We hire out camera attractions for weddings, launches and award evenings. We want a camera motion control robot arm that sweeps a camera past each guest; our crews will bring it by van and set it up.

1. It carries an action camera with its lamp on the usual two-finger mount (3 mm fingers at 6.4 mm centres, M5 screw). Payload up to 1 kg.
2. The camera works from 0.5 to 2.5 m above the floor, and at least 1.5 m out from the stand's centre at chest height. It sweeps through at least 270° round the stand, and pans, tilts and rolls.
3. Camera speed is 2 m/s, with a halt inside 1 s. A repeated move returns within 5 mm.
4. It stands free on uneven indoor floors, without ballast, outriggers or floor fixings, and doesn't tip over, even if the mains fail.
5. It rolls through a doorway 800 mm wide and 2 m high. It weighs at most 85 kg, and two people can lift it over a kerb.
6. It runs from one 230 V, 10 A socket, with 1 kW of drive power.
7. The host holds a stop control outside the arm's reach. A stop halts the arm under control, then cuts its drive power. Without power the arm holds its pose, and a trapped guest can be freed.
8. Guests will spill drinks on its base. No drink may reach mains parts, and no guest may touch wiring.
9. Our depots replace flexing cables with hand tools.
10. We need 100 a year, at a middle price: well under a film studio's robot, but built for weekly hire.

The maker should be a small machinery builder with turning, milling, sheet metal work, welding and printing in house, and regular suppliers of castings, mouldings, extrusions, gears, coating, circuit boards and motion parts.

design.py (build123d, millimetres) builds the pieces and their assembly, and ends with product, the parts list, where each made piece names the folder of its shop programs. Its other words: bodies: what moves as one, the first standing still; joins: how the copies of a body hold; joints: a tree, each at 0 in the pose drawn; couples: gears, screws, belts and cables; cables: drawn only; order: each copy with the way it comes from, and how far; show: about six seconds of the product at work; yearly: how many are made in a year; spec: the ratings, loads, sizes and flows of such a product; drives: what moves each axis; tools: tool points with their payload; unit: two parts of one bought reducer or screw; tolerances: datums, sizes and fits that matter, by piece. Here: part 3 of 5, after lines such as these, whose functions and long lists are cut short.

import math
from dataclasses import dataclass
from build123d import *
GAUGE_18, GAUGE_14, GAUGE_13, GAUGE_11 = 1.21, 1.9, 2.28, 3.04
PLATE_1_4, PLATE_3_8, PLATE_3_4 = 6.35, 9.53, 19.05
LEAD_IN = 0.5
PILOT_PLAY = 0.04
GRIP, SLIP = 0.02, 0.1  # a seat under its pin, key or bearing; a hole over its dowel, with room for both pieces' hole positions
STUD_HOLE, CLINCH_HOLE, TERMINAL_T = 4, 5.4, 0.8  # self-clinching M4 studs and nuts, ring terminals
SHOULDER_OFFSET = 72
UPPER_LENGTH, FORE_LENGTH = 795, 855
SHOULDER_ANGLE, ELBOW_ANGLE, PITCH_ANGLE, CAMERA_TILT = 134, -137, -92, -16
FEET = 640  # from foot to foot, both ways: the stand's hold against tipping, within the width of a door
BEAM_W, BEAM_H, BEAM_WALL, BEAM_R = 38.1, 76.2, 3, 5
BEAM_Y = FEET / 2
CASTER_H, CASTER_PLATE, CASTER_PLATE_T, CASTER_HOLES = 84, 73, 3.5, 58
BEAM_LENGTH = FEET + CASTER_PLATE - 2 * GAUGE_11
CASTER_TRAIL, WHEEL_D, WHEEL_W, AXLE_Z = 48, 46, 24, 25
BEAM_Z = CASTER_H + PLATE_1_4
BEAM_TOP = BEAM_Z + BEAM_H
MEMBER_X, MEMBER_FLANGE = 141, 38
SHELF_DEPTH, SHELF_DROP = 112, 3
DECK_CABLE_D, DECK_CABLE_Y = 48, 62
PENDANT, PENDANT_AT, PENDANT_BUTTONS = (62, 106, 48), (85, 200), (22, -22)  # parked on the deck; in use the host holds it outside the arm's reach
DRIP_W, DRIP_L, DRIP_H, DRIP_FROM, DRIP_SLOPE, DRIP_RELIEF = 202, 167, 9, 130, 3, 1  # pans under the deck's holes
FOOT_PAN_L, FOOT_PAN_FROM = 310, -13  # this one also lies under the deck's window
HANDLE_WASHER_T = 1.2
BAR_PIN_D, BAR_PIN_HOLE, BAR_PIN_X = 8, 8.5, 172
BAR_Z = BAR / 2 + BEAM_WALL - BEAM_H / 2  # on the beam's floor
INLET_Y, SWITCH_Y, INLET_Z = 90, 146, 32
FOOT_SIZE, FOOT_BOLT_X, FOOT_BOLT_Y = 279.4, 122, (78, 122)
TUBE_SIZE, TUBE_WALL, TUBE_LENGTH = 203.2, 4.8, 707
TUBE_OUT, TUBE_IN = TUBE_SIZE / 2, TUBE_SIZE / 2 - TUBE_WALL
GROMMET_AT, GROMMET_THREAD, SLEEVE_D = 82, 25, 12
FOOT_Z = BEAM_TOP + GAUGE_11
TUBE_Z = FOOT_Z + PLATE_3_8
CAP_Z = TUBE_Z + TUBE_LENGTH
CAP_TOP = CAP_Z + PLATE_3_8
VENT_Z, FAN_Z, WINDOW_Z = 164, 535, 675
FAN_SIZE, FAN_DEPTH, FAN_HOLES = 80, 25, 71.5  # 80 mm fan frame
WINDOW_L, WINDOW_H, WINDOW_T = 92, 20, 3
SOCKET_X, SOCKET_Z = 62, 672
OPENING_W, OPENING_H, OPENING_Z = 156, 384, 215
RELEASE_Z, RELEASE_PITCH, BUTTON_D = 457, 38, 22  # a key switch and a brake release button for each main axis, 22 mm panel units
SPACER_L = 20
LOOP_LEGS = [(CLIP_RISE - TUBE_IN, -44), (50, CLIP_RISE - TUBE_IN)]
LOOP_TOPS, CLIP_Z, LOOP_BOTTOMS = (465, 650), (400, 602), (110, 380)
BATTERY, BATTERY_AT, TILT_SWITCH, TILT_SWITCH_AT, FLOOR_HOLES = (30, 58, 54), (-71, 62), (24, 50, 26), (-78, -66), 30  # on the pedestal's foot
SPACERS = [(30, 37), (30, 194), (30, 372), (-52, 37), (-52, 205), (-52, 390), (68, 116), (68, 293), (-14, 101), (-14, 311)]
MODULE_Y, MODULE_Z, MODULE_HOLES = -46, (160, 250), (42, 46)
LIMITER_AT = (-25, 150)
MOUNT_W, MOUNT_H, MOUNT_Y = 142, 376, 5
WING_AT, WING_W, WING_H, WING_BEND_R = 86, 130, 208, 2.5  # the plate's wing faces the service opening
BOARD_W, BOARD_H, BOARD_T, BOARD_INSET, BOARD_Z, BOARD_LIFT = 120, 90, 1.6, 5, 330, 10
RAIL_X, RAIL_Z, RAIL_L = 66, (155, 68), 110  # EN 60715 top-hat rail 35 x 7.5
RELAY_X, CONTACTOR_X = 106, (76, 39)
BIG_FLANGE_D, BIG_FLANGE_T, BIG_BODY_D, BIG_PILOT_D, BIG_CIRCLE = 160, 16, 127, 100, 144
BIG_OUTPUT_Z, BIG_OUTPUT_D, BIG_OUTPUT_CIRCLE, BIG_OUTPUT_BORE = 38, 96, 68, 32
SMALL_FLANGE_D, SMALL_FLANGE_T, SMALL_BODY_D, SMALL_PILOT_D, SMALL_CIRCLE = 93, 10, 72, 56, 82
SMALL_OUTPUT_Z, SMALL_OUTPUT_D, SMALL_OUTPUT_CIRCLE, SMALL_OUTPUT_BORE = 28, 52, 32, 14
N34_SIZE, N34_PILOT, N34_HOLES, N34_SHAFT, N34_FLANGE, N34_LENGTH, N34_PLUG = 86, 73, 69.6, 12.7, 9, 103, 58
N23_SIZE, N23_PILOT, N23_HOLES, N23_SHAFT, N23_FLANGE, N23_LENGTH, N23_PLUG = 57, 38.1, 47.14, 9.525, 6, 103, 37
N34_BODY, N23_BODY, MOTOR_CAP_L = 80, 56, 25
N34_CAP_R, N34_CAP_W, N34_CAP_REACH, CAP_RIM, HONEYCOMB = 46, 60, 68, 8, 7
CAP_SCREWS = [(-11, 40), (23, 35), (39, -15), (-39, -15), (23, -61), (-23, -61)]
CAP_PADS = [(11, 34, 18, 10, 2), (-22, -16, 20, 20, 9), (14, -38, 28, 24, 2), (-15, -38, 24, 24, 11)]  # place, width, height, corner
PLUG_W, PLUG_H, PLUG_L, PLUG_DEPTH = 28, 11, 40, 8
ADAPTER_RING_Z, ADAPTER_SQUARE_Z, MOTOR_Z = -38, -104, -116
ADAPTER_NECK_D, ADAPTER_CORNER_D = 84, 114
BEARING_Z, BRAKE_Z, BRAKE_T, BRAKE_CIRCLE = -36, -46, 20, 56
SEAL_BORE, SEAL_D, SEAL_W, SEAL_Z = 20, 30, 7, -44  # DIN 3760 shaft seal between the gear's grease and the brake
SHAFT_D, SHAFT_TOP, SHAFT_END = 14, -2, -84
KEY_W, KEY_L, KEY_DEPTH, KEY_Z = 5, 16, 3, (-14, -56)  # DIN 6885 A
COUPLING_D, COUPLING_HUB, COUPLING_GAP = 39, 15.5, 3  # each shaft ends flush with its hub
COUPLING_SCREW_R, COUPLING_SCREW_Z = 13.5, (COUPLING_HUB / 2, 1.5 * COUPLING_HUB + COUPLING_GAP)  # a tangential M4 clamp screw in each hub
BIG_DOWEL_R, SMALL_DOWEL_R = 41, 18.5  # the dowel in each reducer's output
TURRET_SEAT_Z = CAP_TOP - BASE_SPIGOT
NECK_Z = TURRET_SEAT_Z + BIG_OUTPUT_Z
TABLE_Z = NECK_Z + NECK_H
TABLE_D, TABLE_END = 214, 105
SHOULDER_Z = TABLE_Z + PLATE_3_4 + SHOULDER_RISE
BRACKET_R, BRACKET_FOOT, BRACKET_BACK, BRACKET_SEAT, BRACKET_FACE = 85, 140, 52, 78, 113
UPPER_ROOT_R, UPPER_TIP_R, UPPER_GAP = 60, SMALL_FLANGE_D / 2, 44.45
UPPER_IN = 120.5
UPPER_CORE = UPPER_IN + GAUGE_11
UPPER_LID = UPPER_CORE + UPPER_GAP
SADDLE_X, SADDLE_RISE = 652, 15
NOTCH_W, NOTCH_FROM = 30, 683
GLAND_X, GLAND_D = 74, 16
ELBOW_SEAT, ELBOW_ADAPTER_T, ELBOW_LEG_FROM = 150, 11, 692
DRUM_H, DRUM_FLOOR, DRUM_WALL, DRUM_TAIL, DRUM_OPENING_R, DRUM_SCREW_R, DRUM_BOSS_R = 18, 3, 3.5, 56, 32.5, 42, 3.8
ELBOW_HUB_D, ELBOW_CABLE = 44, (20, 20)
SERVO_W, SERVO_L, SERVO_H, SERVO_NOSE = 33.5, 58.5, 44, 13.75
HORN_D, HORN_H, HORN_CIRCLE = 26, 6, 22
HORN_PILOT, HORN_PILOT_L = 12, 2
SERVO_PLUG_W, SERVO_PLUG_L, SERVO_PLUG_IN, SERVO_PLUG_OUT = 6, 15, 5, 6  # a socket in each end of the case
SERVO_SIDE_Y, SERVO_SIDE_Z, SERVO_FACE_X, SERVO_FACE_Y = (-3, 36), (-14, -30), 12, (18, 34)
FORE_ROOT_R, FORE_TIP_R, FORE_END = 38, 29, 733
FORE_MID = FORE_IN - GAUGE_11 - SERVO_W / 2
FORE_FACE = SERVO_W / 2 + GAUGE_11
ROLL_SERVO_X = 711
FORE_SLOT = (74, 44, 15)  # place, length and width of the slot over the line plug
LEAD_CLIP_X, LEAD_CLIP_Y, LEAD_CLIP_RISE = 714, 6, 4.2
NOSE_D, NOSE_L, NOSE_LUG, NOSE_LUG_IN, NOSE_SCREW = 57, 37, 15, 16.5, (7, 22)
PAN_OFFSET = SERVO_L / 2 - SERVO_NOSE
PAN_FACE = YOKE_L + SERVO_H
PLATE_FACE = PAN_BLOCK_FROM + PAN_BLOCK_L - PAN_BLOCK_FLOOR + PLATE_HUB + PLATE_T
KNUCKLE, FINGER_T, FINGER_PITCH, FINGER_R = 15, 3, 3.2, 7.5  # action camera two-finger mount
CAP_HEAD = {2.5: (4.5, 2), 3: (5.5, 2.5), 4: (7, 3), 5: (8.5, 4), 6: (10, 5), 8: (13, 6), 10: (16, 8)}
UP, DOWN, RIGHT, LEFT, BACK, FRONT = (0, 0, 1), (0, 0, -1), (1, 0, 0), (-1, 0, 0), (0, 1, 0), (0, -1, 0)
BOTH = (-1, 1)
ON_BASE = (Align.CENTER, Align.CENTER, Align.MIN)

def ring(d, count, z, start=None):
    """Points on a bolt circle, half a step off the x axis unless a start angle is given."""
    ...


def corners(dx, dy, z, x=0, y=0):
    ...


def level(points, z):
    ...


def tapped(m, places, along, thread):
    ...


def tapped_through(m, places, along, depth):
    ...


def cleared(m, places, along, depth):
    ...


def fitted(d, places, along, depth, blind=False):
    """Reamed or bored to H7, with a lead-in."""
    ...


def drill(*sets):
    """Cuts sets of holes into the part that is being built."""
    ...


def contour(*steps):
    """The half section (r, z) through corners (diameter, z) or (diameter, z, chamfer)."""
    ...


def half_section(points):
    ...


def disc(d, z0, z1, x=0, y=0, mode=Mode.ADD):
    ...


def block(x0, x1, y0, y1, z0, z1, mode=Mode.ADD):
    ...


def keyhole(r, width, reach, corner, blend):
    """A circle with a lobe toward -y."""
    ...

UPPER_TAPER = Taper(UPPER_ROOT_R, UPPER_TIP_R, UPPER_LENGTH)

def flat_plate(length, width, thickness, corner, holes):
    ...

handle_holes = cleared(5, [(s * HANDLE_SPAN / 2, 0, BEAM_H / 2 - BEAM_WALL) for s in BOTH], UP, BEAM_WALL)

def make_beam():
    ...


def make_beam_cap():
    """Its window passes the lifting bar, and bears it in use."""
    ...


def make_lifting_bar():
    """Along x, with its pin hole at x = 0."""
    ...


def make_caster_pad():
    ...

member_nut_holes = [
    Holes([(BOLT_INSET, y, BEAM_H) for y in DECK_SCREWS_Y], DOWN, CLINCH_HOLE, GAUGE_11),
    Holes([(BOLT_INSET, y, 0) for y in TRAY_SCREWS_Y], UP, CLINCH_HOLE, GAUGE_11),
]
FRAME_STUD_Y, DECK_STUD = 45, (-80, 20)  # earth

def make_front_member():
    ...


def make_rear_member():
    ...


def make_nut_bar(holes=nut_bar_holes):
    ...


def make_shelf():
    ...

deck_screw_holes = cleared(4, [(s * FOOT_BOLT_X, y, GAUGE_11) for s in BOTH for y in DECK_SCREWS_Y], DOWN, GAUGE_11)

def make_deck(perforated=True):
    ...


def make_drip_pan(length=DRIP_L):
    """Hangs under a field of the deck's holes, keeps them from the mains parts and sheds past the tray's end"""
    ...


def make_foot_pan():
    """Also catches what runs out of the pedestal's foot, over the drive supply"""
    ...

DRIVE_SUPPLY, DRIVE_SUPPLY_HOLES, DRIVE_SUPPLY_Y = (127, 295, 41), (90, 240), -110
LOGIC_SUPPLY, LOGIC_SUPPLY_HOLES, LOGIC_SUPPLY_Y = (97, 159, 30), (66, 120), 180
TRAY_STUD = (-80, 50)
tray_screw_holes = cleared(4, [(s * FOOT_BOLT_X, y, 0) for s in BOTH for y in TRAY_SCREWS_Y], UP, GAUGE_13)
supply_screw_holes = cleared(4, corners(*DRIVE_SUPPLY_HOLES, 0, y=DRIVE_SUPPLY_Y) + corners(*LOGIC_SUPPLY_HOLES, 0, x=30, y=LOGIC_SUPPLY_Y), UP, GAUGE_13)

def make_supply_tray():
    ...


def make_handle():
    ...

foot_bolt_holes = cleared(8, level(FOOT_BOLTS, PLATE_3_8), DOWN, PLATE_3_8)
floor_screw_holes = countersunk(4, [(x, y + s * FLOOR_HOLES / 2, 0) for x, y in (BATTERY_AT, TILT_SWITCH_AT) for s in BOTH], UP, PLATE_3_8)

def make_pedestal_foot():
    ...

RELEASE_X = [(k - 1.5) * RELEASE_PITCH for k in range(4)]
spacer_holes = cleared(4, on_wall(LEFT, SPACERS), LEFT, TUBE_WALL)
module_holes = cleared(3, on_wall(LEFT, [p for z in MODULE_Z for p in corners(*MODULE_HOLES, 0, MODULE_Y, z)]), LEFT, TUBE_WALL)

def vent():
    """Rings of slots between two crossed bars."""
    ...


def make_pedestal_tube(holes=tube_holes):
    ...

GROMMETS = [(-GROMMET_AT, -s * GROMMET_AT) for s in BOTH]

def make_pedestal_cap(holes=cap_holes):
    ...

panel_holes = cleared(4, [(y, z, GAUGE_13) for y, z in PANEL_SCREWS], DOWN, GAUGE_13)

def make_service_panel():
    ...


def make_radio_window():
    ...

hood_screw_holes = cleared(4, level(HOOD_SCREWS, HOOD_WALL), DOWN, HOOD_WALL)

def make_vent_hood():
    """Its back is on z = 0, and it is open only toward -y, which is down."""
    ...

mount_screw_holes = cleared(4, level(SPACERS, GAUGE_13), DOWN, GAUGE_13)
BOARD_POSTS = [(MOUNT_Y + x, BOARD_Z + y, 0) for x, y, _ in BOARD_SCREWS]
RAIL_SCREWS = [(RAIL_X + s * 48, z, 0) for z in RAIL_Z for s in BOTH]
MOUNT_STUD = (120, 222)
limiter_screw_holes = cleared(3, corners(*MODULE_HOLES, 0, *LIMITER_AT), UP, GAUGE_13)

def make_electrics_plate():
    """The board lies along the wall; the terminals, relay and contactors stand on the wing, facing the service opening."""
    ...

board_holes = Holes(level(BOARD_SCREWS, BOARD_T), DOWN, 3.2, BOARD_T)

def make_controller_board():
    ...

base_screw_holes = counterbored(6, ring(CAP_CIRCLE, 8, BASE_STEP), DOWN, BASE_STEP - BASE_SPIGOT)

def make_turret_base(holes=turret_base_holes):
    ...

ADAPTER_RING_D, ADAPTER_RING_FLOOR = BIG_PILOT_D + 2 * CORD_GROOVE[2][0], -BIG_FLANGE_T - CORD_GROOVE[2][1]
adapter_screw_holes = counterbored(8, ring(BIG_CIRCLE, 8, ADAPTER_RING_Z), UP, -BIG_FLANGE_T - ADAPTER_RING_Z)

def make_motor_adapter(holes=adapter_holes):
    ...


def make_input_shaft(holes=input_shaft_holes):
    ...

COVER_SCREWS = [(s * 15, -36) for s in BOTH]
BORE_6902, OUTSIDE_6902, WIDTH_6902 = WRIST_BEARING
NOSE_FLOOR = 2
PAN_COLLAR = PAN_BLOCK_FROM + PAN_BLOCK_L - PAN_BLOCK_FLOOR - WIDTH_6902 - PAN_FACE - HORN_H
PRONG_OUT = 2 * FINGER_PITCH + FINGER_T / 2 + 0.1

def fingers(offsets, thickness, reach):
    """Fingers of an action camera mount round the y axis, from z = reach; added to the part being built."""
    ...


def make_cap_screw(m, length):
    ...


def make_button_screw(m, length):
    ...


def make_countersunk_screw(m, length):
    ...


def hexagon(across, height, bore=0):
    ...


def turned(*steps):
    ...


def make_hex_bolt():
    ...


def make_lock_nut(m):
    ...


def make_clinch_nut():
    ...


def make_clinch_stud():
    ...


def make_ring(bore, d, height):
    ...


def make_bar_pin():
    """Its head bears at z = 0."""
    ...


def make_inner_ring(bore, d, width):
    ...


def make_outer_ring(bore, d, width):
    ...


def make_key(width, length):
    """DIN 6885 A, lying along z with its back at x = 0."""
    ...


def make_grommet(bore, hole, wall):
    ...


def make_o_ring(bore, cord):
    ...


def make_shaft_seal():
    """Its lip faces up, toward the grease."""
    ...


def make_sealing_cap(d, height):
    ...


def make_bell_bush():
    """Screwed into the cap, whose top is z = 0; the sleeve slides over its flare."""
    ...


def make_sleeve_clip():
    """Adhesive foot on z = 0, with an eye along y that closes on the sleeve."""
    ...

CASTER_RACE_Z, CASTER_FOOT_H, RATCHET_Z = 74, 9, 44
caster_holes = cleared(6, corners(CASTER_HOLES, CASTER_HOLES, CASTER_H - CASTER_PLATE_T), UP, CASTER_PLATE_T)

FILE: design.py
def make_caster_plate():
    with BuildPart() as plate:
        with BuildSketch(Plane.XY.offset(CASTER_H)):
            RectangleRounded(CASTER_PLATE, CASTER_PLATE, 5)
        extrude(amount=-CASTER_PLATE_T)
        disc(54, CASTER_RACE_Z, CASTER_H)
        disc(20, CASTER_RACE_Z - 8, CASTER_H)
        drill(caster_holes)
    return plate.part


def make_caster_body():
    with BuildPart() as body:
        revolve(half_section(contour((0, CASTER_FOOT_H), (62, CASTER_FOOT_H, 2), (62, 62), (56, 66), (56, CASTER_RACE_Z), (20.1, CASTER_RACE_Z), (20.1, 65.5), (0, 65.5))), Axis.Z)
        with BuildSketch(Plane.XZ) as cheek:
            Polygon((14, 12), (60, 12), (66, 34), (58, 56), (36, 70), (14, 70), align=None)
            fillet(cheek.vertices().filter_by(lambda v: v.X > 40), 8)
        extrude(amount=19, both=True)
        for z in (35, 42):
            block(22, 60, -21, 21, z, z + 3)
        with BuildSketch(Plane.XZ), Locations((CASTER_TRAIL, AXLE_Z)):
            Circle(WHEEL_D / 2 + 1.5)
        extrude(amount=WHEEL_W / 2 + 0.3, both=True, mode=Mode.SUBTRACT)
        with BuildSketch(Plane.XZ), Locations((CASTER_TRAIL, AXLE_Z)):
            Circle(4)
        extrude(amount=20, both=True, mode=Mode.SUBTRACT)
        block(-35, 0, -35, 35, RATCHET_Z, RATCHET_Z + 14, Mode.SUBTRACT)
        disc(12, CASTER_FOOT_H, RATCHET_Z, mode=Mode.SUBTRACT)
    return body.part


def make_caster_foot():
    return turned((0, 0), (50, 0, 2), (50, CASTER_FOOT_H), (12, CASTER_FOOT_H), (12, RATCHET_Z), (0, RATCHET_Z))


def make_caster_ratchet():
    with BuildPart() as ratchet:
        with BuildSketch(Plane.XY.offset(RATCHET_Z)):
            with Locations((-22, 0)):
                RectangleRounded(44, 40, 8)
        extrude(amount=11)
        block(-45, -30, -14, 14, RATCHET_Z + 3, RATCHET_Z + 8, Mode.SUBTRACT)
        with BuildSketch(Plane.XY.offset(RATCHET_Z + 1)), Locations((-48, 0)):
            Circle(9)
            Circle(6.5, mode=Mode.SUBTRACT)
        extrude(amount=2)
    return ratchet.part


def make_caster_wheel():
    return turned((8.1, -WHEEL_W / 2), (WHEEL_D, -WHEEL_W / 2, 3), (WHEEL_D, WHEEL_W / 2, 3), (8.1, WHEEL_W / 2))


def make_caster_axle():
    return turned((0, -20), (8, -20, 0.6), (8, 20, 0.6), (0, 20))


# ---------------------------------------------------------------- bought: reducers, motors, brake, servos
big_output_holes = tapped(10, ring(BIG_OUTPUT_CIRCLE, 8, BIG_OUTPUT_Z), DOWN, 17.5)
small_output_holes = tapped_through(6, ring(SMALL_OUTPUT_CIRCLE, 8, SMALL_OUTPUT_Z), DOWN, 13)
big_output_dowel = fitted(6 + SLIP, [(BIG_DOWEL_R, 0, BIG_OUTPUT_Z)], DOWN, 14, blind=True)
small_output_dowel = fitted(4 + SLIP, [(-SMALL_DOWEL_R, 0, SMALL_OUTPUT_Z)], DOWN, 8, blind=True)
BIG_WAVE_TOP, SMALL_WAVE_TOP = SHAFT_TOP + 1, -1
N23_SHAFT_L = SMALL_FLANGE_T + ELBOW_ADAPTER_T + SMALL_WAVE_TOP - 0.5


def reducer_housing(flange_d, flange_t, body_d, pilot_d, output_z, output_d, holes):
    """Circular spline and the outer ring of the crossed-roller bearing."""
    step = flange_t / 3 - 0.3
    with BuildPart() as housing:
        add(turned(
            (output_d + 0.1, -flange_t - step), (pilot_d - PILOT_PLAY, -flange_t - step, 0.4), (pilot_d - PILOT_PLAY, -flange_t), (flange_d, -flange_t, LEAD_IN),
            (flange_d, 0, LEAD_IN), (body_d - PILOT_PLAY, 0), (body_d - PILOT_PLAY, output_z - 3, LEAD_IN), (output_d + 0.1, output_z - 3),
        ))
        drill(holes)
    return housing.part


def reducer_output(d, top, thickness, bore, flange_t, *holes):
    """Output flange and flexspline cup."""
    with BuildPart() as output:
        add(turned((d - 2, -flange_t), (d, -flange_t), (d, top, LEAD_IN), (bore, top, LEAD_IN), (bore, top - thickness), (d - 2, top - thickness)))
        drill(*holes)
    return output.part


def wave_generator(d, top, thickness, hub_d, bottom, bore, key):
    with BuildPart() as wave:
        add(turned((bore, bottom, 0.3), (hub_d, bottom), (hub_d, top - thickness), (d - 2.1, top - thickness, LEAD_IN), (d - 2.1, top, LEAD_IN), (bore, top)))
        block(0, bore / 2 + 0.46 * key, -key / 2, key / 2, bottom, top, Mode.SUBTRACT)
    return wave.part


def make_big_reducer():
    holes = cleared(8, ring(BIG_CIRCLE, 8, 0), DOWN, BIG_FLANGE_T)
    return reducer_housing(BIG_FLANGE_D, BIG_FLANGE_T, BIG_BODY_D, BIG_PILOT_D, BIG_OUTPUT_Z, BIG_OUTPUT_D, holes)


def make_big_output():
    return reducer_output(BIG_OUTPUT_D, BIG_OUTPUT_Z, 26, BIG_OUTPUT_BORE, BIG_FLANGE_T, big_output_holes, big_output_dowel)


def make_big_wave():
    return wave_generator(BIG_OUTPUT_D, BIG_WAVE_TOP, 14, 22, BEARING_Z + 10, SHAFT_D, KEY_W)


def make_small_reducer():
    holes = cleared(5, ring(SMALL_CIRCLE, 8, 0), DOWN, SMALL_FLANGE_T)
    return reducer_housing(SMALL_FLANGE_D, SMALL_FLANGE_T, SMALL_BODY_D, SMALL_PILOT_D, SMALL_OUTPUT_Z, SMALL_OUTPUT_D, holes)


def make_small_output():
    return reducer_output(SMALL_OUTPUT_D, SMALL_OUTPUT_Z, 13, SMALL_OUTPUT_BORE, SMALL_FLANGE_T, small_output_holes, small_output_dowel)


def make_small_wave():
    return wave_generator(SMALL_OUTPUT_D, SMALL_WAVE_TOP, 8, 18, SMALL_WAVE_TOP - 16, N23_SHAFT, 3)


n34_holes = cleared(5, corners(N34_HOLES, N34_HOLES, -N34_FLANGE), UP, N34_FLANGE)
n23_holes = cleared(4, corners(N23_HOLES, N23_HOLES, -N23_FLANGE), UP, N23_FLANGE)
n23_cover_threads = tapped(3, level(COVER_SCREWS, -N23_LENGTH), UP, 6)


def plug_outline(grip=0):
    """Keyed by two cut corners."""
    with BuildSketch() as outline:
        Rectangle(PLUG_W + grip, PLUG_H + grip)
        chamfer(outline.vertices().group_by(Axis.Y)[0], 2.5)
    return outline.sketch


def honeycomb():
    """The cooling cells in the big motor's rear cap, between its rim and its plain pads, and the seats of its screws."""
    field = keyhole(N34_CAP_R - CAP_RIM, N34_CAP_W - 2 * CAP_RIM, N34_CAP_REACH - CAP_RIM, 4, 10).face()
    cells = [place.position for place in HexLocations(HONEYCOMB / 2, 15, 21).local_locations]
    with BuildSketch() as sketch:
        with Locations(*[p for p in cells if field.is_inside(p) and all(math.dist((p.X, p.Y), screw) > HONEYCOMB for screw in CAP_SCREWS)]):
            RegularPolygon(HONEYCOMB / 2 - 0.8, 6, major_radius=False)
        for x, y, width, height, corner in CAP_PADS:
            with Locations((x, y)):
                RectangleRounded(width, height, corner, mode=Mode.SUBTRACT)
        with Locations(*CAP_SCREWS):
            Circle(2.5)
    return sketch.sketch


def fins():
    with BuildSketch() as sketch, Locations((0, 6)), GridLocations(5, 0, 7, 1):
        Rectangle(2, 28)
    return sketch.sketch


def servo_motor(size, body_d, corner_d, flange, pilot, length, cap, relief, plug_y, rotor_d, journal, holes):
    """Ribbed stator housing behind a square flange; the rear cap holds drive, encoder and socket. Its face is z = 0."""
    neck = MOTOR_CAP_L - length
    with BuildPart() as motor:
        with BuildSketch():
            Rectangle(size, size)
            Circle(corner_d / 2, mode=Mode.INTERSECT)
        extrude(amount=-flange)
        disc(pilot - PILOT_PLAY, 0, 1.6)
        disc(body_d, neck, -flange)
        with BuildSketch(Plane.XY.offset(-flange)), PolarLocations(body_d / 2, 20, 9):
            Rectangle(size / 14, size / 14)
        extrude(amount=neck + flange + 14, mode=Mode.SUBTRACT)
        extrude(cap.moved(Pos(0, 0, neck)), MOTOR_CAP_L, dir=DOWN)
        for x, y, _ in holes[0].places:
            disc(size / 7, -length, neck, x, y, Mode.SUBTRACT)  # lets a driver reach the flange's screws
        extrude(relief.moved(Pos(0, 0, -length)), 2, dir=UP, mode=Mode.SUBTRACT)
        extrude(plug_outline().moved(Pos(0, -plug_y, neck)), PLUG_DEPTH, dir=DOWN, mode=Mode.SUBTRACT)
        disc(rotor_d + 1, neck + 4, -flange - 3, mode=Mode.SUBTRACT)
        disc(journal + 0.1, neck - 6, 2, mode=Mode.SUBTRACT)
        drill(*holes)
    return motor.part


def motor_rotor(length, flange, rotor_d, journal, shaft_d, shaft_l, shoulder):
    neck = MOTOR_CAP_L - length
    return turned(
        (0, neck - 5.9), (journal, neck - 5.9), (journal, neck + 4.1), (rotor_d, neck + 4.1), (rotor_d, -flange - 3.1), (journal, -flange - 3.1),
        (journal, shoulder), (shaft_d, shoulder), (shaft_d, shaft_l, LEAD_IN), (0, shaft_l),
    )


def make_big_motor():
    cap = keyhole(N34_CAP_R, N34_CAP_W, N34_CAP_REACH, 12, 10)
    return servo_motor(N34_SIZE, N34_BODY, ADAPTER_CORNER_D, N34_FLANGE, N34_PILOT, N34_LENGTH, cap, honeycomb(), N34_PLUG, 52, 17, [n34_holes])


def make_big_rotor():
    return motor_rotor(N34_LENGTH, N34_FLANGE, 52, 17, N34_SHAFT, 29, 1.6)


def make_small_motor():
    return servo_motor(N23_SIZE, N23_BODY, 77, N23_FLANGE, N23_PILOT, N23_LENGTH, keyhole(29, 39, 45, 4, 10), fins(), N23_PLUG, 32, 13, [n23_holes, n23_cover_threads])


n23_shaft_thread = tapped(3, [(0, 0, N23_SHAFT_L)], DOWN, 8)


def make_small_rotor():
    with BuildPart() as rotor:
        add(motor_rotor(N23_LENGTH, N23_FLANGE, 32, 13, N23_SHAFT, N23_SHAFT_L, N23_SHAFT_L - 15.5))
        with Locations((N23_SHAFT / 2 - 1.8, 0, N23_SHAFT_L - 8)):
            add(make_key(3, 10))
        drill(n23_shaft_thread)
    return rotor.part


def make_motor_plug():
    with BuildPart() as plug:
        extrude(plug_outline(2 * GRIP), PLUG_L, dir=UP)
    return plug.part


brake_threads = tapped_through(4, ring(BRAKE_CIRCLE, 3, 0, 90), DOWN, BRAKE_T)


def make_brake_magnet():
    with BuildPart() as brake:
        add(turned((24.2, -BRAKE_T), (N34_PILOT - 0.1, -BRAKE_T, LEAD_IN), (N34_PILOT - 0.1, 0, LEAD_IN), (24.2, 0), (24.2, -4), (48, -4), (48, -8), (24.2, -8)))
        drill(brake_threads)
    return brake.part


def make_brake_disc():
    with BuildPart() as rotor:
        add(turned((SHAFT_D, 1 - BRAKE_T), (24, 1 - BRAKE_T), (24, -7.9), (47, -7.9), (47, -4.1), (24, -4.1), (24, -1), (SHAFT_D, -1, 0.3)))
        block(0, SHAFT_D / 2 + 2.3, -KEY_W / 2, KEY_W / 2, -BRAKE_T, 0, Mode.SUBTRACT)
    return rotor.part


def make_coupling():  # both hubs, their clamp screws and the disc pack as one
    near, far, end = COUPLING_HUB, COUPLING_HUB + COUPLING_GAP, 2 * COUPLING_HUB + COUPLING_GAP
    head, key = CAP_HEAD[4]
    with BuildPart() as coupling:
        add(turned(
            (N34_SHAFT, 0, 0.3), (COUPLING_D, 0, LEAD_IN), (COUPLING_D, near), (COUPLING_D - 3, near), (COUPLING_D - 3, far), (COUPLING_D, far), (COUPLING_D, end, LEAD_IN),
            (SHAFT_D - 0.02, end, 0.3), (SHAFT_D - 0.02, far), (18, far), (18, near), (N34_SHAFT, near),
        ))
        screws = [(COUPLING_SCREW_R, z) for z in COUPLING_SCREW_Z]
        with BuildSketch(Plane.YZ.offset(-head)), Locations(*screws):
            Circle(head / 2 + 0.2)
        extrude(amount=-COUPLING_D / 2, mode=Mode.SUBTRACT)
        with BuildSketch(Plane.YZ.offset(-head)), Locations(*screws):
            RegularPolygon(key / 2, 6, major_radius=False)
        extrude(amount=2.2, mode=Mode.SUBTRACT)
    return coupling.part


servo_holes = [
    *[tapped_through(2.5, [(s * SERVO_W / 2, y, z) for y in SERVO_SIDE_Y for z in SERVO_SIDE_Z], (-s, 0, 0), 5) for s in BOTH],
    *[tapped_through(2.5, [(s * SERVO_FACE_X, y, z) for s in BOTH for y in SERVO_FACE_Y], way, 5) for z, way in ((0, DOWN), (-SERVO_H, UP))],
]
horn_threads = tapped_through(2.5, ring(HORN_CIRCLE, 8, HORN_H, 0), DOWN, HORN_H - 0.3)
# Each socket's mouth, with z out of the case and y along the output axis
SERVO_TAIL = Plane((0, SERVO_L - SERVO_NOSE, -SERVO_H / 2), x_dir=LEFT, z_dir=BACK).location
SERVO_HEAD = Plane((0, -SERVO_NOSE, -SERVO_H / 2), x_dir=RIGHT, z_dir=FRONT).location


def make_servo_plug(grip=2 * GRIP):
    """Keyed by two cut corners; its lead leaves sideways."""
    with BuildPart() as plug:
        with BuildSketch(Plane.XY.offset(-SERVO_PLUG_IN)) as outline:
            Rectangle(SERVO_PLUG_W + grip, SERVO_PLUG_L + grip)
            chamfer(outline.vertices().group_by(Axis.Y)[0], 1.5)
        extrude(amount=SERVO_PLUG_IN + SERVO_PLUG_OUT)
    return plug.part


def make_servo_case():
    with BuildPart() as case:
        with BuildSketch(), Locations((0, PAN_OFFSET)):
            RectangleRounded(SERVO_W, SERVO_L, 2.5)
        extrude(amount=-SERVO_H)
        with Locations((0, PAN_OFFSET, -7), (0, PAN_OFFSET, 7 - SERVO_H)):
            Box(SERVO_W + 2, SERVO_L + 2, 0.4, mode=Mode.SUBTRACT)  # seams of the three-part case
            Box(SERVO_W - 2, SERVO_L - 2, 0.4)
        disc(10.1, -6, 0, mode=Mode.SUBTRACT)
        disc(10.1, -SERVO_H, 6 - SERVO_H, mode=Mode.SUBTRACT)
        with Locations(SERVO_TAIL, SERVO_HEAD):
            add(make_servo_plug(0), mode=Mode.SUBTRACT)
        drill(*servo_holes)
    return case.part


def make_servo_horn():
    with BuildPart() as horn:
        floor = HORN_H - HORN_PILOT_L - 0.5
        add(turned((0, -6), (10, -6), (10, 0.3), (HORN_D, 0.3), (HORN_D, HORN_H, 0.3), (HORN_PILOT, HORN_H), (HORN_PILOT, floor), (0, floor)))
        drill(horn_threads)
    return horn.part


# ---------------------------------------------------------------- bought: electrics
def boxed_unit(size, holes):
    with BuildPart() as unit:
        Box(*size, align=ON_BASE)
        drill(holes)
    return unit.part

drive_supply_threads = tapped_through(4, corners(*DRIVE_SUPPLY_HOLES, 0), UP, 8)
logic_supply_threads = tapped_through(4, corners(*LOGIC_SUPPLY_HOLES, 0), UP, 8)
module_threads = tapped_through(3, corners(*MODULE_HOLES, 0), UP, 8)
floor_unit_threads = tapped_through(4, [(0, s * FLOOR_HOLES / 2, 0) for s in BOTH], UP, 9)
MODULE = (50, 54, 16)
RELAY, CONTACTOR, TERMINALS = (22.5, 84, 100), (36, 60, 64), (72, 48, 46)


def make_supply(size, holes, end):
    """A caged supply with cooling slots, and a terminal strip in a step at one end."""
    width, length, height = size
    with BuildPart() as supply:
        add(boxed_unit(size, holes))
        with BuildSketch(Plane.XY.offset(height)), GridLocations(0, 10, 1, int(length / 16)):
            SlotOverall(width - 30, 4)
        extrude(amount=-1, mode=Mode.SUBTRACT)
        with Locations((0, end * (length / 2 - 7), height - 12)):
            Box(width - 10, 14, 12, align=ON_BASE, mode=Mode.SUBTRACT)
            with GridLocations(11, 0, 7, 1):
                Box(1.5, 12, 8, align=ON_BASE)
    return supply.part


inlet_holes = cleared(3, [(s * 20, 0, 3) for s in BOTH], DOWN, 3)


def make_mains_inlet():
    with BuildPart() as inlet:
        with BuildSketch():
            RectangleRounded(50, 32, 4)
        extrude(amount=3)
        block(-13.7, 13.7, -13.7, 13.7, -34, 0)
        block(-12, 12, -5, 12, -13, 3, Mode.SUBTRACT)
        with Locations((-7, 2, -13), (0, 6, -13), (7, 2, -13)):
            Box(2, 4, 13, align=ON_BASE)
        drill(inlet_holes)
    return inlet.part


def make_rocker_switch():
    with BuildPart() as switch:
        block(-9.5, 9.5, -6.35, 6.35, -11, 0)
        block(-3.9, 3.9, -2.4, 2.4, -17, -11)
        block(-10.5, 10.5, -7.5, 7.5, 0, 2)
        with BuildSketch(Plane.XZ):
            Polygon((-8, 2), (8, 2), (8, 5), (0, 3), (-8, 3), align=None)
        extrude(amount=5, both=True)
    return switch.part


fan_threads = tapped_through(4, corners(FAN_HOLES, FAN_HOLES, 0), UP, FAN_DEPTH)
guard_holes = cleared(4, corners(FAN_HOLES, FAN_HOLES, 3), DOWN, 3)


def make_fan():  # frame and impeller as one
    with BuildPart() as fan:
        with BuildSketch():
            RectangleRounded(FAN_SIZE, FAN_SIZE, 4)
            Circle(38.5, mode=Mode.SUBTRACT)
        extrude(amount=FAN_DEPTH)
        disc(32, 2, FAN_DEPTH)
        with Locations((0, 0, FAN_DEPTH - 1)), PolarLocations(27, 4, 45):
            Box(26, 3, 2)
        with Locations((0, 0, 12)), PolarLocations(25.5, 7):
            Box(21, 20, 1.2, rotation=(40, 0, 0))
        drill(fan_threads)
    return fan.part


def make_fan_guard():
    with BuildPart() as part:
        add(flat_plate(FAN_SIZE + 2, FAN_SIZE + 2, 3, 4, [guard_holes]))
        extrude(vent(), 3, dir=UP, mode=Mode.SUBTRACT)
    return part.part


socket_holes = cleared(3, [(s * 9.5, s * 12, 2.5) for s in BOTH], DOWN, 2.5)


def make_panel_socket():
    """D-series chassis socket."""
    with BuildPart() as socket:
        add(flat_plate(26, 31, 2.5, 3, [socket_holes]))
        disc(23.6, -22, 0)
        block(-6, 6, -5, 5, -12, 2.5, Mode.SUBTRACT)
    return socket.part


BUTTON_DEPTH, GUARD_RING = 36, 6
PENDANT_PLUG_RISE = 14


def make_release_button():
    """The button lies below the rim of its guard ring."""
    return turned((0, -BUTTON_DEPTH), (BUTTON_D, -BUTTON_DEPTH, 1), (BUTTON_D, 0), (29, 0), (29, GUARD_RING, 1), (20, GUARD_RING), (20, 2), (0, 2))


def make_key_switch():
    with BuildPart() as switch:
        add(turned((0, -BUTTON_DEPTH), (BUTTON_D, -BUTTON_DEPTH, 1), (BUTTON_D, 0), (29, 0), (29, GUARD_RING, 1), (0, GUARD_RING)))
        block(-1.2, 1.2, -4.5, 4.5, 0, GUARD_RING, Mode.SUBTRACT)
    return switch.part


def make_pendant_case():
    """It lies on its back, at z = 0."""
    with BuildPart() as case:
        with BuildSketch():
            RectangleRounded(*PENDANT[:2], 8)
        extrude(amount=PENDANT[2])
        fillet(case.edges().group_by(Axis.Z)[-1], 3)
    return case.part


def make_stop_button():
    return turned((0, 0), (30, 0), (30, 9, 1), (18, 9), (18, 16), (40, 16, 1), (40, 27, 5), (0, 27))


def make_reset_button():
    return turned((0, 0), (29, 0), (29, 8, 1), (21, 8), (21, 10, 1), (0, 10))


def make_pendant_plug():
    """A right-angle plug in the panel socket; its lead leaves toward -y."""
    with BuildPart() as plug:
        disc(14, 2.5, PENDANT_PLUG_RISE + 6)
        block(-6 - GRIP, 6 + GRIP, -5 - GRIP, 5 + GRIP, -11, 2.5)
        with BuildSketch(Plane.XZ), Locations((0, PENDANT_PLUG_RISE)):
            Circle(5)
        extrude(amount=26)
    return plug.part


rail_screw_holes = cleared(4, [(s * 48, 0, 1) for s in BOTH], DOWN, 1)


def make_din_rail():
    with BuildPart() as rail:
        with BuildSketch(Plane.YZ):
            Polygon((-13.5, 0), (13.5, 0), (13.5, 6.5), (17.5, 6.5), (17.5, 7.5), (12.5, 7.5), (12.5, 1), (-12.5, 1), (-12.5, 7.5), (-17.5, 7.5), (-17.5, 6.5), (-13.5, 6.5), align=None)
        extrude(amount=RAIL_L / 2, both=True)
        drill(rail_screw_holes)
    return rail.part


def make_rail_device(width, height, depth):
    """A unit whose foot clips over the top-hat rail; the terminals lie in the steps at its top and bottom."""
    with BuildPart() as device:
        block(-width / 2, width / 2, -height / 2, height / 2, 4, 0.7 * depth)
        block(-width / 2, width / 2, -height / 3, height / 3, 0.7 * depth, depth)
        block(-width, width, -17.5, 17.5, 6.5, 7.5, Mode.SUBTRACT)
        block(-width, width, -16.9, 16.9, 0, 6.5, Mode.SUBTRACT)
        with Locations((0, 0, 0.7 * depth)), GridLocations(7, 5 * height / 6, int(width / 7), 2):
            Hole(2, 4)
    return device.part


GLAND_RISE, GLAND_MOUTH, SOCKET_FLANGE, SOCKET_BARREL = 22, 13, 3, 10


def make_arm_socket():
    return turned((0, -9), (GLAND_D, -9, 1), (GLAND_D, 0), (20, 0), (20, SOCKET_FLANGE), (GLAND_D, SOCKET_FLANGE), (GLAND_D, SOCKET_FLANGE + SOCKET_BARREL, 0.5), (0, SOCKET_FLANGE + SOCKET_BARREL))


def make_arm_plug():
    """A right-angle plug whose gland grips the sleeve, which leaves toward -x."""
    with BuildPart() as plug:
        block(-GLAND_MOUTH, 10, -10, 10, SOCKET_FLANGE, GLAND_RISE + 12)
        fillet(plug.edges().filter_by(Axis.Y).group_by(Axis.Z)[-1], 3)
        disc(GLAND_D - GRIP, SOCKET_FLANGE, SOCKET_FLANGE + SOCKET_BARREL, mode=Mode.SUBTRACT)
        with BuildSketch(Plane.YZ), Locations((0, GLAND_RISE)):
            Circle(SLEEVE_D / 2 + 0.3)
        extrude(amount=-GLAND_MOUTH, mode=Mode.SUBTRACT)
    return plug.part


# ---------------------------------------------------------------- bought: camera, round its tilt screw; it looks along +x
CAMERA_X, CAMERA_Y, CAMERA_Z = (-25, 8), (-36.5, 21.5), (10, 82)
SCREEN = (-25, -24.4, -28, 14, 17, 75)


def make_camera():
    with BuildPart() as camera:
        block(*CAMERA_X, *CAMERA_Y, *CAMERA_Z)
        fillet(camera.edges().filter_by(Axis.X), 7)
        fillet(camera.faces().filter_by(Axis.X).edges(), 2.5)
        block(*SCREEN, Mode.SUBTRACT)
        block(-18, 2, CAMERA_Y[1] - 1, CAMERA_Y[1], 20, 66, Mode.SUBTRACT)  # battery door
        with BuildSketch(Plane.XZ.offset(1 - CAMERA_Y[1])), Locations((-8, 43)):
            RectangleRounded(10, 18, 3)  # side button
        extrude(amount=-1.6)
        block(-18, 2, -22, 8, CAMERA_Z[1] - 1.5, CAMERA_Z[1], Mode.SUBTRACT)  # port bay
        with BuildSketch(Plane.YZ.offset(CAMERA_X[1])), Locations((-18, 64)):
            RectangleRounded(29, 29, 6)
        extrude(amount=6)
        with BuildSketch(Plane.YZ.offset(CAMERA_X[1] + 6)), Locations((-18, 64)):
            Circle(10)
        extrude(amount=-2, mode=Mode.SUBTRACT)
        fingers([-FINGER_PITCH, FINGER_PITCH], FINGER_T, CAMERA_Z[0] + 3)
    return camera.part


def make_camera_screen():
    with BuildPart() as screen:
        block(*SCREEN)
    return screen.part


def make_camera_lamp():
    with BuildPart() as lamp:
        block(-12, 12, -38, -7, -20, 20)
        fillet(lamp.edges().filter_by(Axis.X), 6)
        fillet(lamp.faces().filter_by(Axis.X).edges(), 2)
        with BuildSketch(Plane.YZ.offset(-12)), Locations((-22.5, 0)):
            RectangleRounded(24, 33, 4)
        extrude(amount=-2.5)
        with BuildSketch(Plane.YZ.offset(-14.5)), Locations((-22.5, 0)):
            with Locations(Rot(0, 0, 45)), GridLocations(0, 4, 1, 9):
                Rectangle(50, 1.2)  # ribs of the diffuser
            RectangleRounded(21, 30, 3, mode=Mode.INTERSECT)
        extrude(amount=0.6, mode=Mode.SUBTRACT)
        block(-6, 6, -7, 0, -8, 8)
    return lamp.part


# ---------------------------------------------------------------- frames
def frame(origin, x, z):
    return Plane(origin, x_dir=x, z_dir=z).location


FLIP = Rot(180, 0, 0)
WORLD = Location()
BAY = Pos(0, 0, BEAM_Z)
TUBE = Pos(0, 0, TUBE_Z)
REAR_MEMBER = Pos(-MEMBER_X, 0, BEAM_Z)
MEMBERS = [REAR_MEMBER, Rot(0, 0, 180) * REAR_MEMBER]
TRAY = Pos(0, 0, BEAM_Z - GAUGE_13)
INLET = frame((-MEMBER_X, INLET_Y, BEAM_Z + INLET_Z), FRONT, LEFT)
MOUNT = frame((TUBE_IN - SPACER_L, 0, TUBE_Z), FRONT, LEFT)
WING = MOUNT * frame((WING_AT - GAUGE_13, 0, 0), UP, LEFT)
BOARD = MOUNT * Pos(MOUNT_Y, BOARD_Z, BOARD_LIFT)
# Earth studs of frame, tray, deck and pedestal: place, sheet, ring terminals
STUDS = [
    (REAR_MEMBER * frame((0, FRAME_STUD_Y, INLET_Z), UP, RIGHT), GAUGE_11, 3),
    (TRAY * Pos(*TRAY_STUD), GAUGE_13, 3),
    (Pos(*DECK_STUD, FOOT_Z) * FLIP, GAUGE_11, 1),
    (WING * Pos(*MOUNT_STUD, -GAUGE_13), GAUGE_13, 1),
]
RAILS = [WING * Pos(RAIL_X, z, 0) for z in RAIL_Z]
MODULES = [MOUNT * Pos(MODULE_Y, z, -SPACER_L) for z in MODULE_Z]
PANEL = frame((0, TUBE_OUT, TUBE_Z + OPENING_Z), LEFT, BACK)
BUTTONS = [frame((x, TUBE_OUT, TUBE_Z + RELEASE_Z), LEFT, BACK) for x in RELEASE_X]
PENDANT_PLACE = Pos(*PENDANT_AT, FOOT_Z)
FAN = frame((0, TUBE_IN, TUBE_Z + FAN_Z), RIGHT, FRONT)
WINDOW = frame((0, -TUBE_IN, TUBE_Z + WINDOW_Z), LEFT, BACK)
GUARD = frame((0, TUBE_OUT, TUBE_Z + FAN_Z), LEFT, BACK)
HOODS = [GUARD, frame((0, -TUBE_OUT, TUBE_Z + VENT_Z), RIGHT, FRONT)]
SOCKET = frame((SOCKET_X, TUBE_OUT, TUBE_Z + SOCKET_Z), LEFT, BACK)
CLIPS = [TUBE * frame((-TUBE_IN, LOOP_LEGS[0][1], CLIP_Z[0]), BACK, RIGHT), TUBE * frame((LOOP_LEGS[1][0], -TUBE_IN, CLIP_Z[1]), LEFT, BACK)]
DRIP_PAN, FOOT_PAN = [Rot(0, 0, turn) * Pos(0, start, BEAM_TOP) * Rot(-DRIP_SLOPE, 0, 0) * Pos(0, 0, -DRIP_H) for turn, start in ((0, DRIP_FROM), (180, FOOT_PAN_FROM))]
BEAMS = [Pos(0, s * BEAM_Y, BEAM_Z + BEAM_H / 2) for s in BOTH]
CASTERS = [Pos(p) for p in corners(FEET, FEET, 0)]
SWIVELS = [place * Rot(0, 0, turn) for place, turn in zip(CASTERS, (0, 0, 180, 180))]
AXLES = [place * frame((CASTER_TRAIL, 0, AXLE_Z), RIGHT, BACK) for place in SWIVELS]

NECK = Pos(0, 0, NECK_Z)
TABLE = Pos(0, 0, TABLE_Z)
SHOULDER = frame((-SHOULDER_OFFSET, 0, SHOULDER_Z), RIGHT, FRONT)
SUPPORT = SHOULDER * Pos(0, 0, -TABLE_END - PLATE_3_8)
DRIVES = [Pos(0, 0, TURRET_SEAT_Z) * Rot(0, 0, -90), SHOULDER * Pos(0, 0, BRACKET_SEAT)]
MOTORS = [drive * Pos(0, 0, MOTOR_Z) for drive in DRIVES]
UPPER = SHOULDER * Rot(0, 0, SHOULDER_ANGLE)
UPPER_RAILS = [UPPER * UPPER_TAPER.rail(side, UPPER_CORE + UPPER_GAP / 2) for side in BOTH]
GLAND = UPPER_RAILS[0] * Pos(GLAND_X, 0, 0) * FLIP
ELBOW = UPPER * Pos(UPPER_LENGTH, 0, 0)
ELBOW_DRIVE = ELBOW * Pos(0, 0, ELBOW_SEAT) * FLIP
ELBOW_ADAPTER = UPPER * Pos(0, 0, ELBOW_SEAT + SMALL_FLANGE_T)
ELBOW_MOTOR = ELBOW_DRIVE * Pos(0, 0, -SMALL_FLANGE_T - ELBOW_ADAPTER_T) * Rot(0, 0, -90)
DRUM = ELBOW * Pos(0, 0, UPPER_IN - DRUM_H)
FORE = ELBOW * Rot(0, 0, ELBOW_ANGLE) * Pos(0, 0, FORE_MID)
ALONG_FORE = FORE * frame((0, 0, 0), DOWN, RIGHT)
ROLL_SERVO = ALONG_FORE * Pos(0, 0, ROLL_SERVO_X)
ROLL_SHAFT = ROLL_SERVO * Pos(0, 0, HORN_H) * Rot(0, 0, 180)
NOSE = ALONG_FORE * Pos(0, 0, FORE_END)
HOUSING = NOSE * Pos(0, 0, NOSE_L)
PITCH_SERVO = FORE * Pos(FORE_LENGTH, 0, SERVO_H / 2) * Rot(0, 0, 90)
WRIST = FORE * Pos(FORE_LENGTH, 0, 0) * Rot(0, 0, PITCH_ANGLE)
PAN = WRIST * frame((0, 0, -PAN_OFFSET), BACK, RIGHT)
PAN_SERVO = PAN * Pos(0, 0, PAN_FACE)
PAN_SHAFT = PAN_SERVO * Pos(0, 0, HORN_H)
PAN_SIDES = [PAN * frame((x, 0, 0), UP, LEFT) for x in (-SERVO_W / 2, SERVO_W / 2 + GAUGE_14)]
FLANGE = PAN * Pos(0, 0, PLATE_FACE)
HOLDER = FLANGE * Pos(0, 0, KNUCKLE)
PRONG_FACES = [HOLDER * frame((0, s * PRONG_OUT, 0), RIGHT, (0, s, 0)) for s in BOTH]
CAMERA = HOLDER * Rot(0, CAMERA_TILT, 0)
PLUGS = [motor * Pos(0, -y, MOTOR_CAP_L - length - PLUG_DEPTH) for motor, y, length in zip([*MOTORS, ELBOW_MOTOR], (N34_PLUG, N34_PLUG, N23_PLUG), (N34_LENGTH, N34_LENGTH, N23_LENGTH))]
ROLL_BEARINGS = [NOSE * Pos(0, 0, z) for z in (NOSE_FLOOR, NOSE_L - WIDTH_6902)]
WRIST_BEARINGS = [*ROLL_BEARINGS, PAN_SHAFT * Pos(0, 0, PAN_COLLAR)]
BUSHES = [ELBOW * Pos(-DRUM_TAIL, 0, UPPER_IN) * FLIP, FORE * Pos(*ELBOW_CABLE, FORE_FACE)]
LINE_PLUGS = [UPPER * frame((NOTCH_FROM + 10, 9, UPPER_LID - 4.5), UP, RIGHT), FORE * frame((FORE_SLOT[0], ELBOW_CABLE[1], 0), UP, RIGHT)]
SADDLE = UPPER * Pos(SADDLE_X, 0, UPPER_CORE)
SERVO_PLUGS = [ROLL_SERVO * SERVO_HEAD, ROLL_SERVO * SERVO_TAIL, PITCH_SERVO * SERVO_TAIL, PAN_SERVO * SERVO_HEAD]
LEAD_CLIP = FORE * Pos(LEAD_CLIP_X, LEAD_CLIP_Y, -FORE_FACE) * FLIP


def fit(part, *places):
    """Copies of a part at each of these places."""
    return [place * part for place in places]


def seats(base, holes, lift=0):
    return [base * seat for seat in holes.seats(lift)]


def spots(base, points, turn=WORLD):
    return [base * Pos(p) * turn for p in points]


if __name__ == "__main__":
    assembly = Compound(children=[
        *fit(make_beam(), *BEAMS),  # Beam
        *fit(make_beam_cap(), *[beam * frame((s * BEAM_LENGTH / 2, 0, 0), UP, (s, 0, 0)) for beam in BEAMS for s in BOTH]),  # Beam cap
        *fit(make_caster_pad(), *[caster * Pos(0, 0, CASTER_H) for caster in CASTERS]),  # Caster pad
        REAR_MEMBER * make_rear_member(),  # Rear cross member-1
        MEMBERS[1] * make_front_member(),  # Front cross member-1
        *fit(make_clinch_nut(), *[seat * FLIP for member in MEMBERS for holes in member_nut_holes for seat in seats(member, holes, -GAUGE_11)]),  # Frame clinch nut
        *fit(make_nut_bar(), *[Pos(s * FOOT_BOLT_X, 0, BEAM_TOP - GAUGE_11 - PLATE_3_8) for s in BOTH]),  # Nut bar
        Pos(-MEMBER_X - SHELF_DEPTH / 2, 0, BEAM_TOP - SHELF_DROP - GAUGE_11) * make_shelf(),  # Shelf-1
        *fit(make_handle(), *[beam * Pos(0, 0, BEAM_H / 2 + HANDLE_WASHER_T) for beam in BEAMS]),  # Handle
        *fit(make_ring(5.3, 15, HANDLE_WASHER_T), *[p for beam in BEAMS for p in spots(beam, level(handle_holes.places, BEAM_H / 2))]),  # Handle washer
        *fit(make_cap_screw(5, 12), *[p for beam in BEAMS for p in seats(beam, handle_holes)]),  # Handle screw
        *fit(make_lifting_bar(), *[beam * Pos(-BAR_PIN_X, 0, BAR_Z) for beam in BEAMS]),  # Lifting bar
        *fit(make_bar_pin(), *[beam * frame((-BAR_PIN_X, s * BEAM_W / 2, BAR_Z), RIGHT, (0, s, 0)) for beam, s in zip(BEAMS, BOTH)]),  # Bar pin
        *fit(make_caster_plate(), *CASTERS),  # Caster plate
        *fit(make_caster_body(), *SWIVELS),  # Caster body
        *fit(make_caster_foot(), *SWIVELS),  # Caster foot
        *fit(make_caster_ratchet(), *SWIVELS),  # Caster ratchet
        *fit(make_caster_axle(), *AXLES),  # Caster axle
        *fit(make_caster_wheel(), *AXLES),  # Caster wheel
        *fit(make_cap_screw(6, 20), *[p for caster in CASTERS for p in seats(caster, caster_holes)]),  # Caster screw
        *fit(make_lock_nut(6), *[p for caster in CASTERS for p in spots(caster, level(caster_holes.places, BEAM_Z))]),  # Caster nut
        INLET * make_mains_inlet(),  # Mains inlet-1
        *fit(make_button_screw(3, 8), *seats(INLET, inlet_holes)),  # Inlet screw
        frame((-MEMBER_X, SWITCH_Y, BEAM_Z + INLET_Z), UP, LEFT) * make_rocker_switch(),  # Mains switch-1
        TRAY * make_supply_tray(),  # Supply tray-1
        Pos(0, DRIVE_SUPPLY_Y, BEAM_Z) * make_supply(DRIVE_SUPPLY, drive_supply_threads, 1),  # Drive supply-1
        Pos(30, LOGIC_SUPPLY_Y, BEAM_Z) * make_supply(LOGIC_SUPPLY, logic_supply_threads, -1),  # Logic supply-1
        *fit(make_button_screw(4, 8), *seats(TRAY, supply_screw_holes)),  # Supply screw
        *fit(make_button_screw(4, 8), *seats(TRAY, tray_screw_holes)),  # Tray screw
        *fit(make_clinch_stud(), *[stud for stud, _, _ in STUDS]),  # Earth stud
        *fit(make_lock_nut(4), *[stud * Pos(0, 0, sheet + count * TERMINAL_T) for stud, sheet, count in STUDS]),  # Earth nut
        *fit(make_ring(4.3, 9, TERMINAL_T), *[stud * Pos(0, 0, sheet + k * TERMINAL_T) for stud, sheet, count in STUDS for k in range(count)]),  # Earth ring terminal
        Pos(0, 0, BEAM_TOP) * make_deck(),  # Deck-1
        DRIP_PAN * make_drip_pan(),  # Drip pan-1
        FOOT_PAN * make_foot_pan(),  # Foot pan-1
        Pos(0, DECK_CABLE_Y, BEAM_TOP) * make_grommet(DECK_CABLE_D - 8, DECK_CABLE_D, GAUGE_11),  # Deck grommet-1
        *fit(make_button_screw(4, 10), *seats(Pos(0, 0, BEAM_TOP), deck_screw_holes)),  # Deck screw
        Pos(0, 0, FOOT_Z) * make_pedestal_foot(),  # Pedestal foot-1
        TUBE * make_pedestal_tube(),  # Pedestal tube-1
        Pos(0, 0, CAP_Z) * make_pedestal_cap(),  # Pedestal cap-1
        *fit(make_ring(8.4, 16, 1.6), *seats(Pos(0, 0, FOOT_Z), foot_bolt_holes)),  # Foot washer
        *fit(make_hex_bolt(), *seats(Pos(0, 0, FOOT_Z), foot_bolt_holes, 1.6)),  # Foot bolt
        *fit(make_bell_bush(), *spots(WORLD, level(GROMMETS, CAP_TOP))),  # Cap grommet
        *fit(make_sleeve_clip(), *CLIPS),  # Sleeve clip
        TUBE * Pos(*BATTERY_AT) * boxed_unit(BATTERY, floor_unit_threads),  # Release battery-1
        TUBE * Pos(*TILT_SWITCH_AT) * boxed_unit(TILT_SWITCH, floor_unit_threads),  # Tilt switch-1
        *fit(make_countersunk_screw(4, 16), *seats(Pos(0, 0, FOOT_Z), floor_screw_holes)),  # Floor screw
        FAN * make_fan(),  # Fan-1
        GUARD * make_fan_guard(),  # Fan guard-1
        *fit(make_button_screw(4, 20), *seats(GUARD, guard_holes)),  # Fan screw
        *fit(make_vent_hood(), *HOODS),  # Vent hood
        *fit(make_button_screw(4, 8), *[p for hood in HOODS for p in seats(hood, hood_screw_holes)]),  # Hood screw
        WINDOW * make_radio_window(),  # Radio window-1
        WINDOW * Pos(0, 0, WINDOW_T) * flat_plate(46, 12, 1, 1, []),  # Antenna-1
        SOCKET * make_panel_socket(),  # Network socket-1
        *fit(make_button_screw(3, 8), *seats(SOCKET, socket_holes)),  # Socket screw
        SOCKET * make_pendant_plug(),  # Pendant plug-1
        PENDANT_PLACE * make_pendant_case(),  # Pendant case-1
        PENDANT_PLACE * Pos(0, PENDANT_BUTTONS[0], PENDANT[2]) * make_stop_button(),  # Emergency stop button-1
        PENDANT_PLACE * Pos(0, PENDANT_BUTTONS[1], PENDANT[2]) * make_reset_button(),  # Reset button-1
        BUTTONS[0] * make_key_switch(),  # Release key switch-1
        *fit(make_release_button(), *BUTTONS[1:]),  # Release button
        *fit(hexagon(27, 5, BUTTON_D), *[button * Pos(0, 0, -TUBE_WALL - 5) for button in BUTTONS]),  # Button nut
        *fit(boxed_unit(MODULE, module_threads), *MODULES),  # Braking resistor
        *fit(make_button_screw(3, 10), *seats(TUBE, module_holes)),  # Module screw
        MOUNT * make_electrics_plate(),  # Electrics plate-1
        MOUNT * Pos(*LIMITER_AT, GAUGE_13) * boxed_unit(MODULE, module_threads),  # Inrush limiter-1
        *fit(make_button_screw(3, 8), *seats(MOUNT, limiter_screw_holes)),  # Limiter screw
        *fit(hexagon(7, SPACER_L, 4), *spots(MOUNT, level(SPACERS, -SPACER_L))),  # Plate spacer
        *fit(make_button_screw(4, 12), *seats(MOUNT, mount_screw_holes)),  # Plate screw
        *fit(make_button_screw(4, 12), *seats(TUBE, spacer_holes)),  # Wall screw
        *fit(make_ring(3, 4.2, BOARD_LIFT), *spots(MOUNT, BOARD_POSTS)),  # Board standoff
        BOARD * make_controller_board(),  # Controller board-1
        *fit(make_button_screw(3, 8), *seats(BOARD, board_holes)),  # Board screw
        *fit(make_clinch_nut(), *spots(WING, level(RAIL_SCREWS, -GAUGE_13), FLIP)),  # Rail clinch nut
        *fit(make_din_rail(), *RAILS),  # DIN rail
        *fit(make_button_screw(4, 6), *[p for rail in RAILS for p in seats(rail, rail_screw_holes)]),  # Rail screw
        WING * Pos(RELAY_X, RAIL_Z[0], 0) * make_rail_device(*RELAY),  # Safety relay-1
        *fit(make_rail_device(*CONTACTOR), *[WING * Pos(x, RAIL_Z[0], 0) for x in CONTACTOR_X]),  # Contactor
        RAILS[1] * make_rail_device(*TERMINALS),  # Terminal block-1
        PANEL * make_service_panel(),  # Service panel-1
        *fit(make_button_screw(4, 8), *seats(PANEL, panel_holes)),  # Panel screw

        Pos(0, 0, TURRET_SEAT_Z) * make_turret_base(),  # Turret base-1
        *fit(make_cap_screw(6, 20), *seats(Pos(0, 0, TURRET_SEAT_Z), base_screw_holes)),  # Turret base screw, thread lock
        *fit(make_big_reducer(), *DRIVES),  # Main reducer
        *fit(make_big_output(), DRIVES[0], DRIVES[1] * Rot(0, 0, SHOULDER_ANGLE + 22.5)),  # Main reducer output
        *fit(make_big_wave(), *DRIVES),  # Main wave generator
        *fit(make_motor_adapter(), *DRIVES),  # Motor adapter
        *fit(make_o_ring(BIG_PILOT_D, 2), *[drive * Pos(0, 0, (ADAPTER_RING_FLOOR - BIG_FLANGE_T) / 2) for drive in DRIVES]),  # Adapter O-ring
        *fit(make_shaft_seal(), *[drive * Pos(0, 0, SEAL_Z) for drive in DRIVES]),  # Shaft seal
        *fit(make_sealing_cap(BIG_OUTPUT_BORE, 7), *[drive * Pos(0, 0, BIG_OUTPUT_Z - 13) for drive in DRIVES]),  # Output cap
        *fit(make_cap_screw(8, 45), *[p for drive in DRIVES for p in seats(drive, adapter_screw_holes)]),  # Reducer screw
        *fit(make_input_shaft(), *DRIVES),  # Input shaft
        *fit(make_outer_ring(17, 35, 10), *[drive * Pos(0, 0, BEARING_Z) for drive in DRIVES]),  # Input bearing outer
        *fit(make_inner_ring(17, 35, 10), *[drive * Pos(0, 0, BEARING_Z) for drive in DRIVES]),  # Input bearing inner
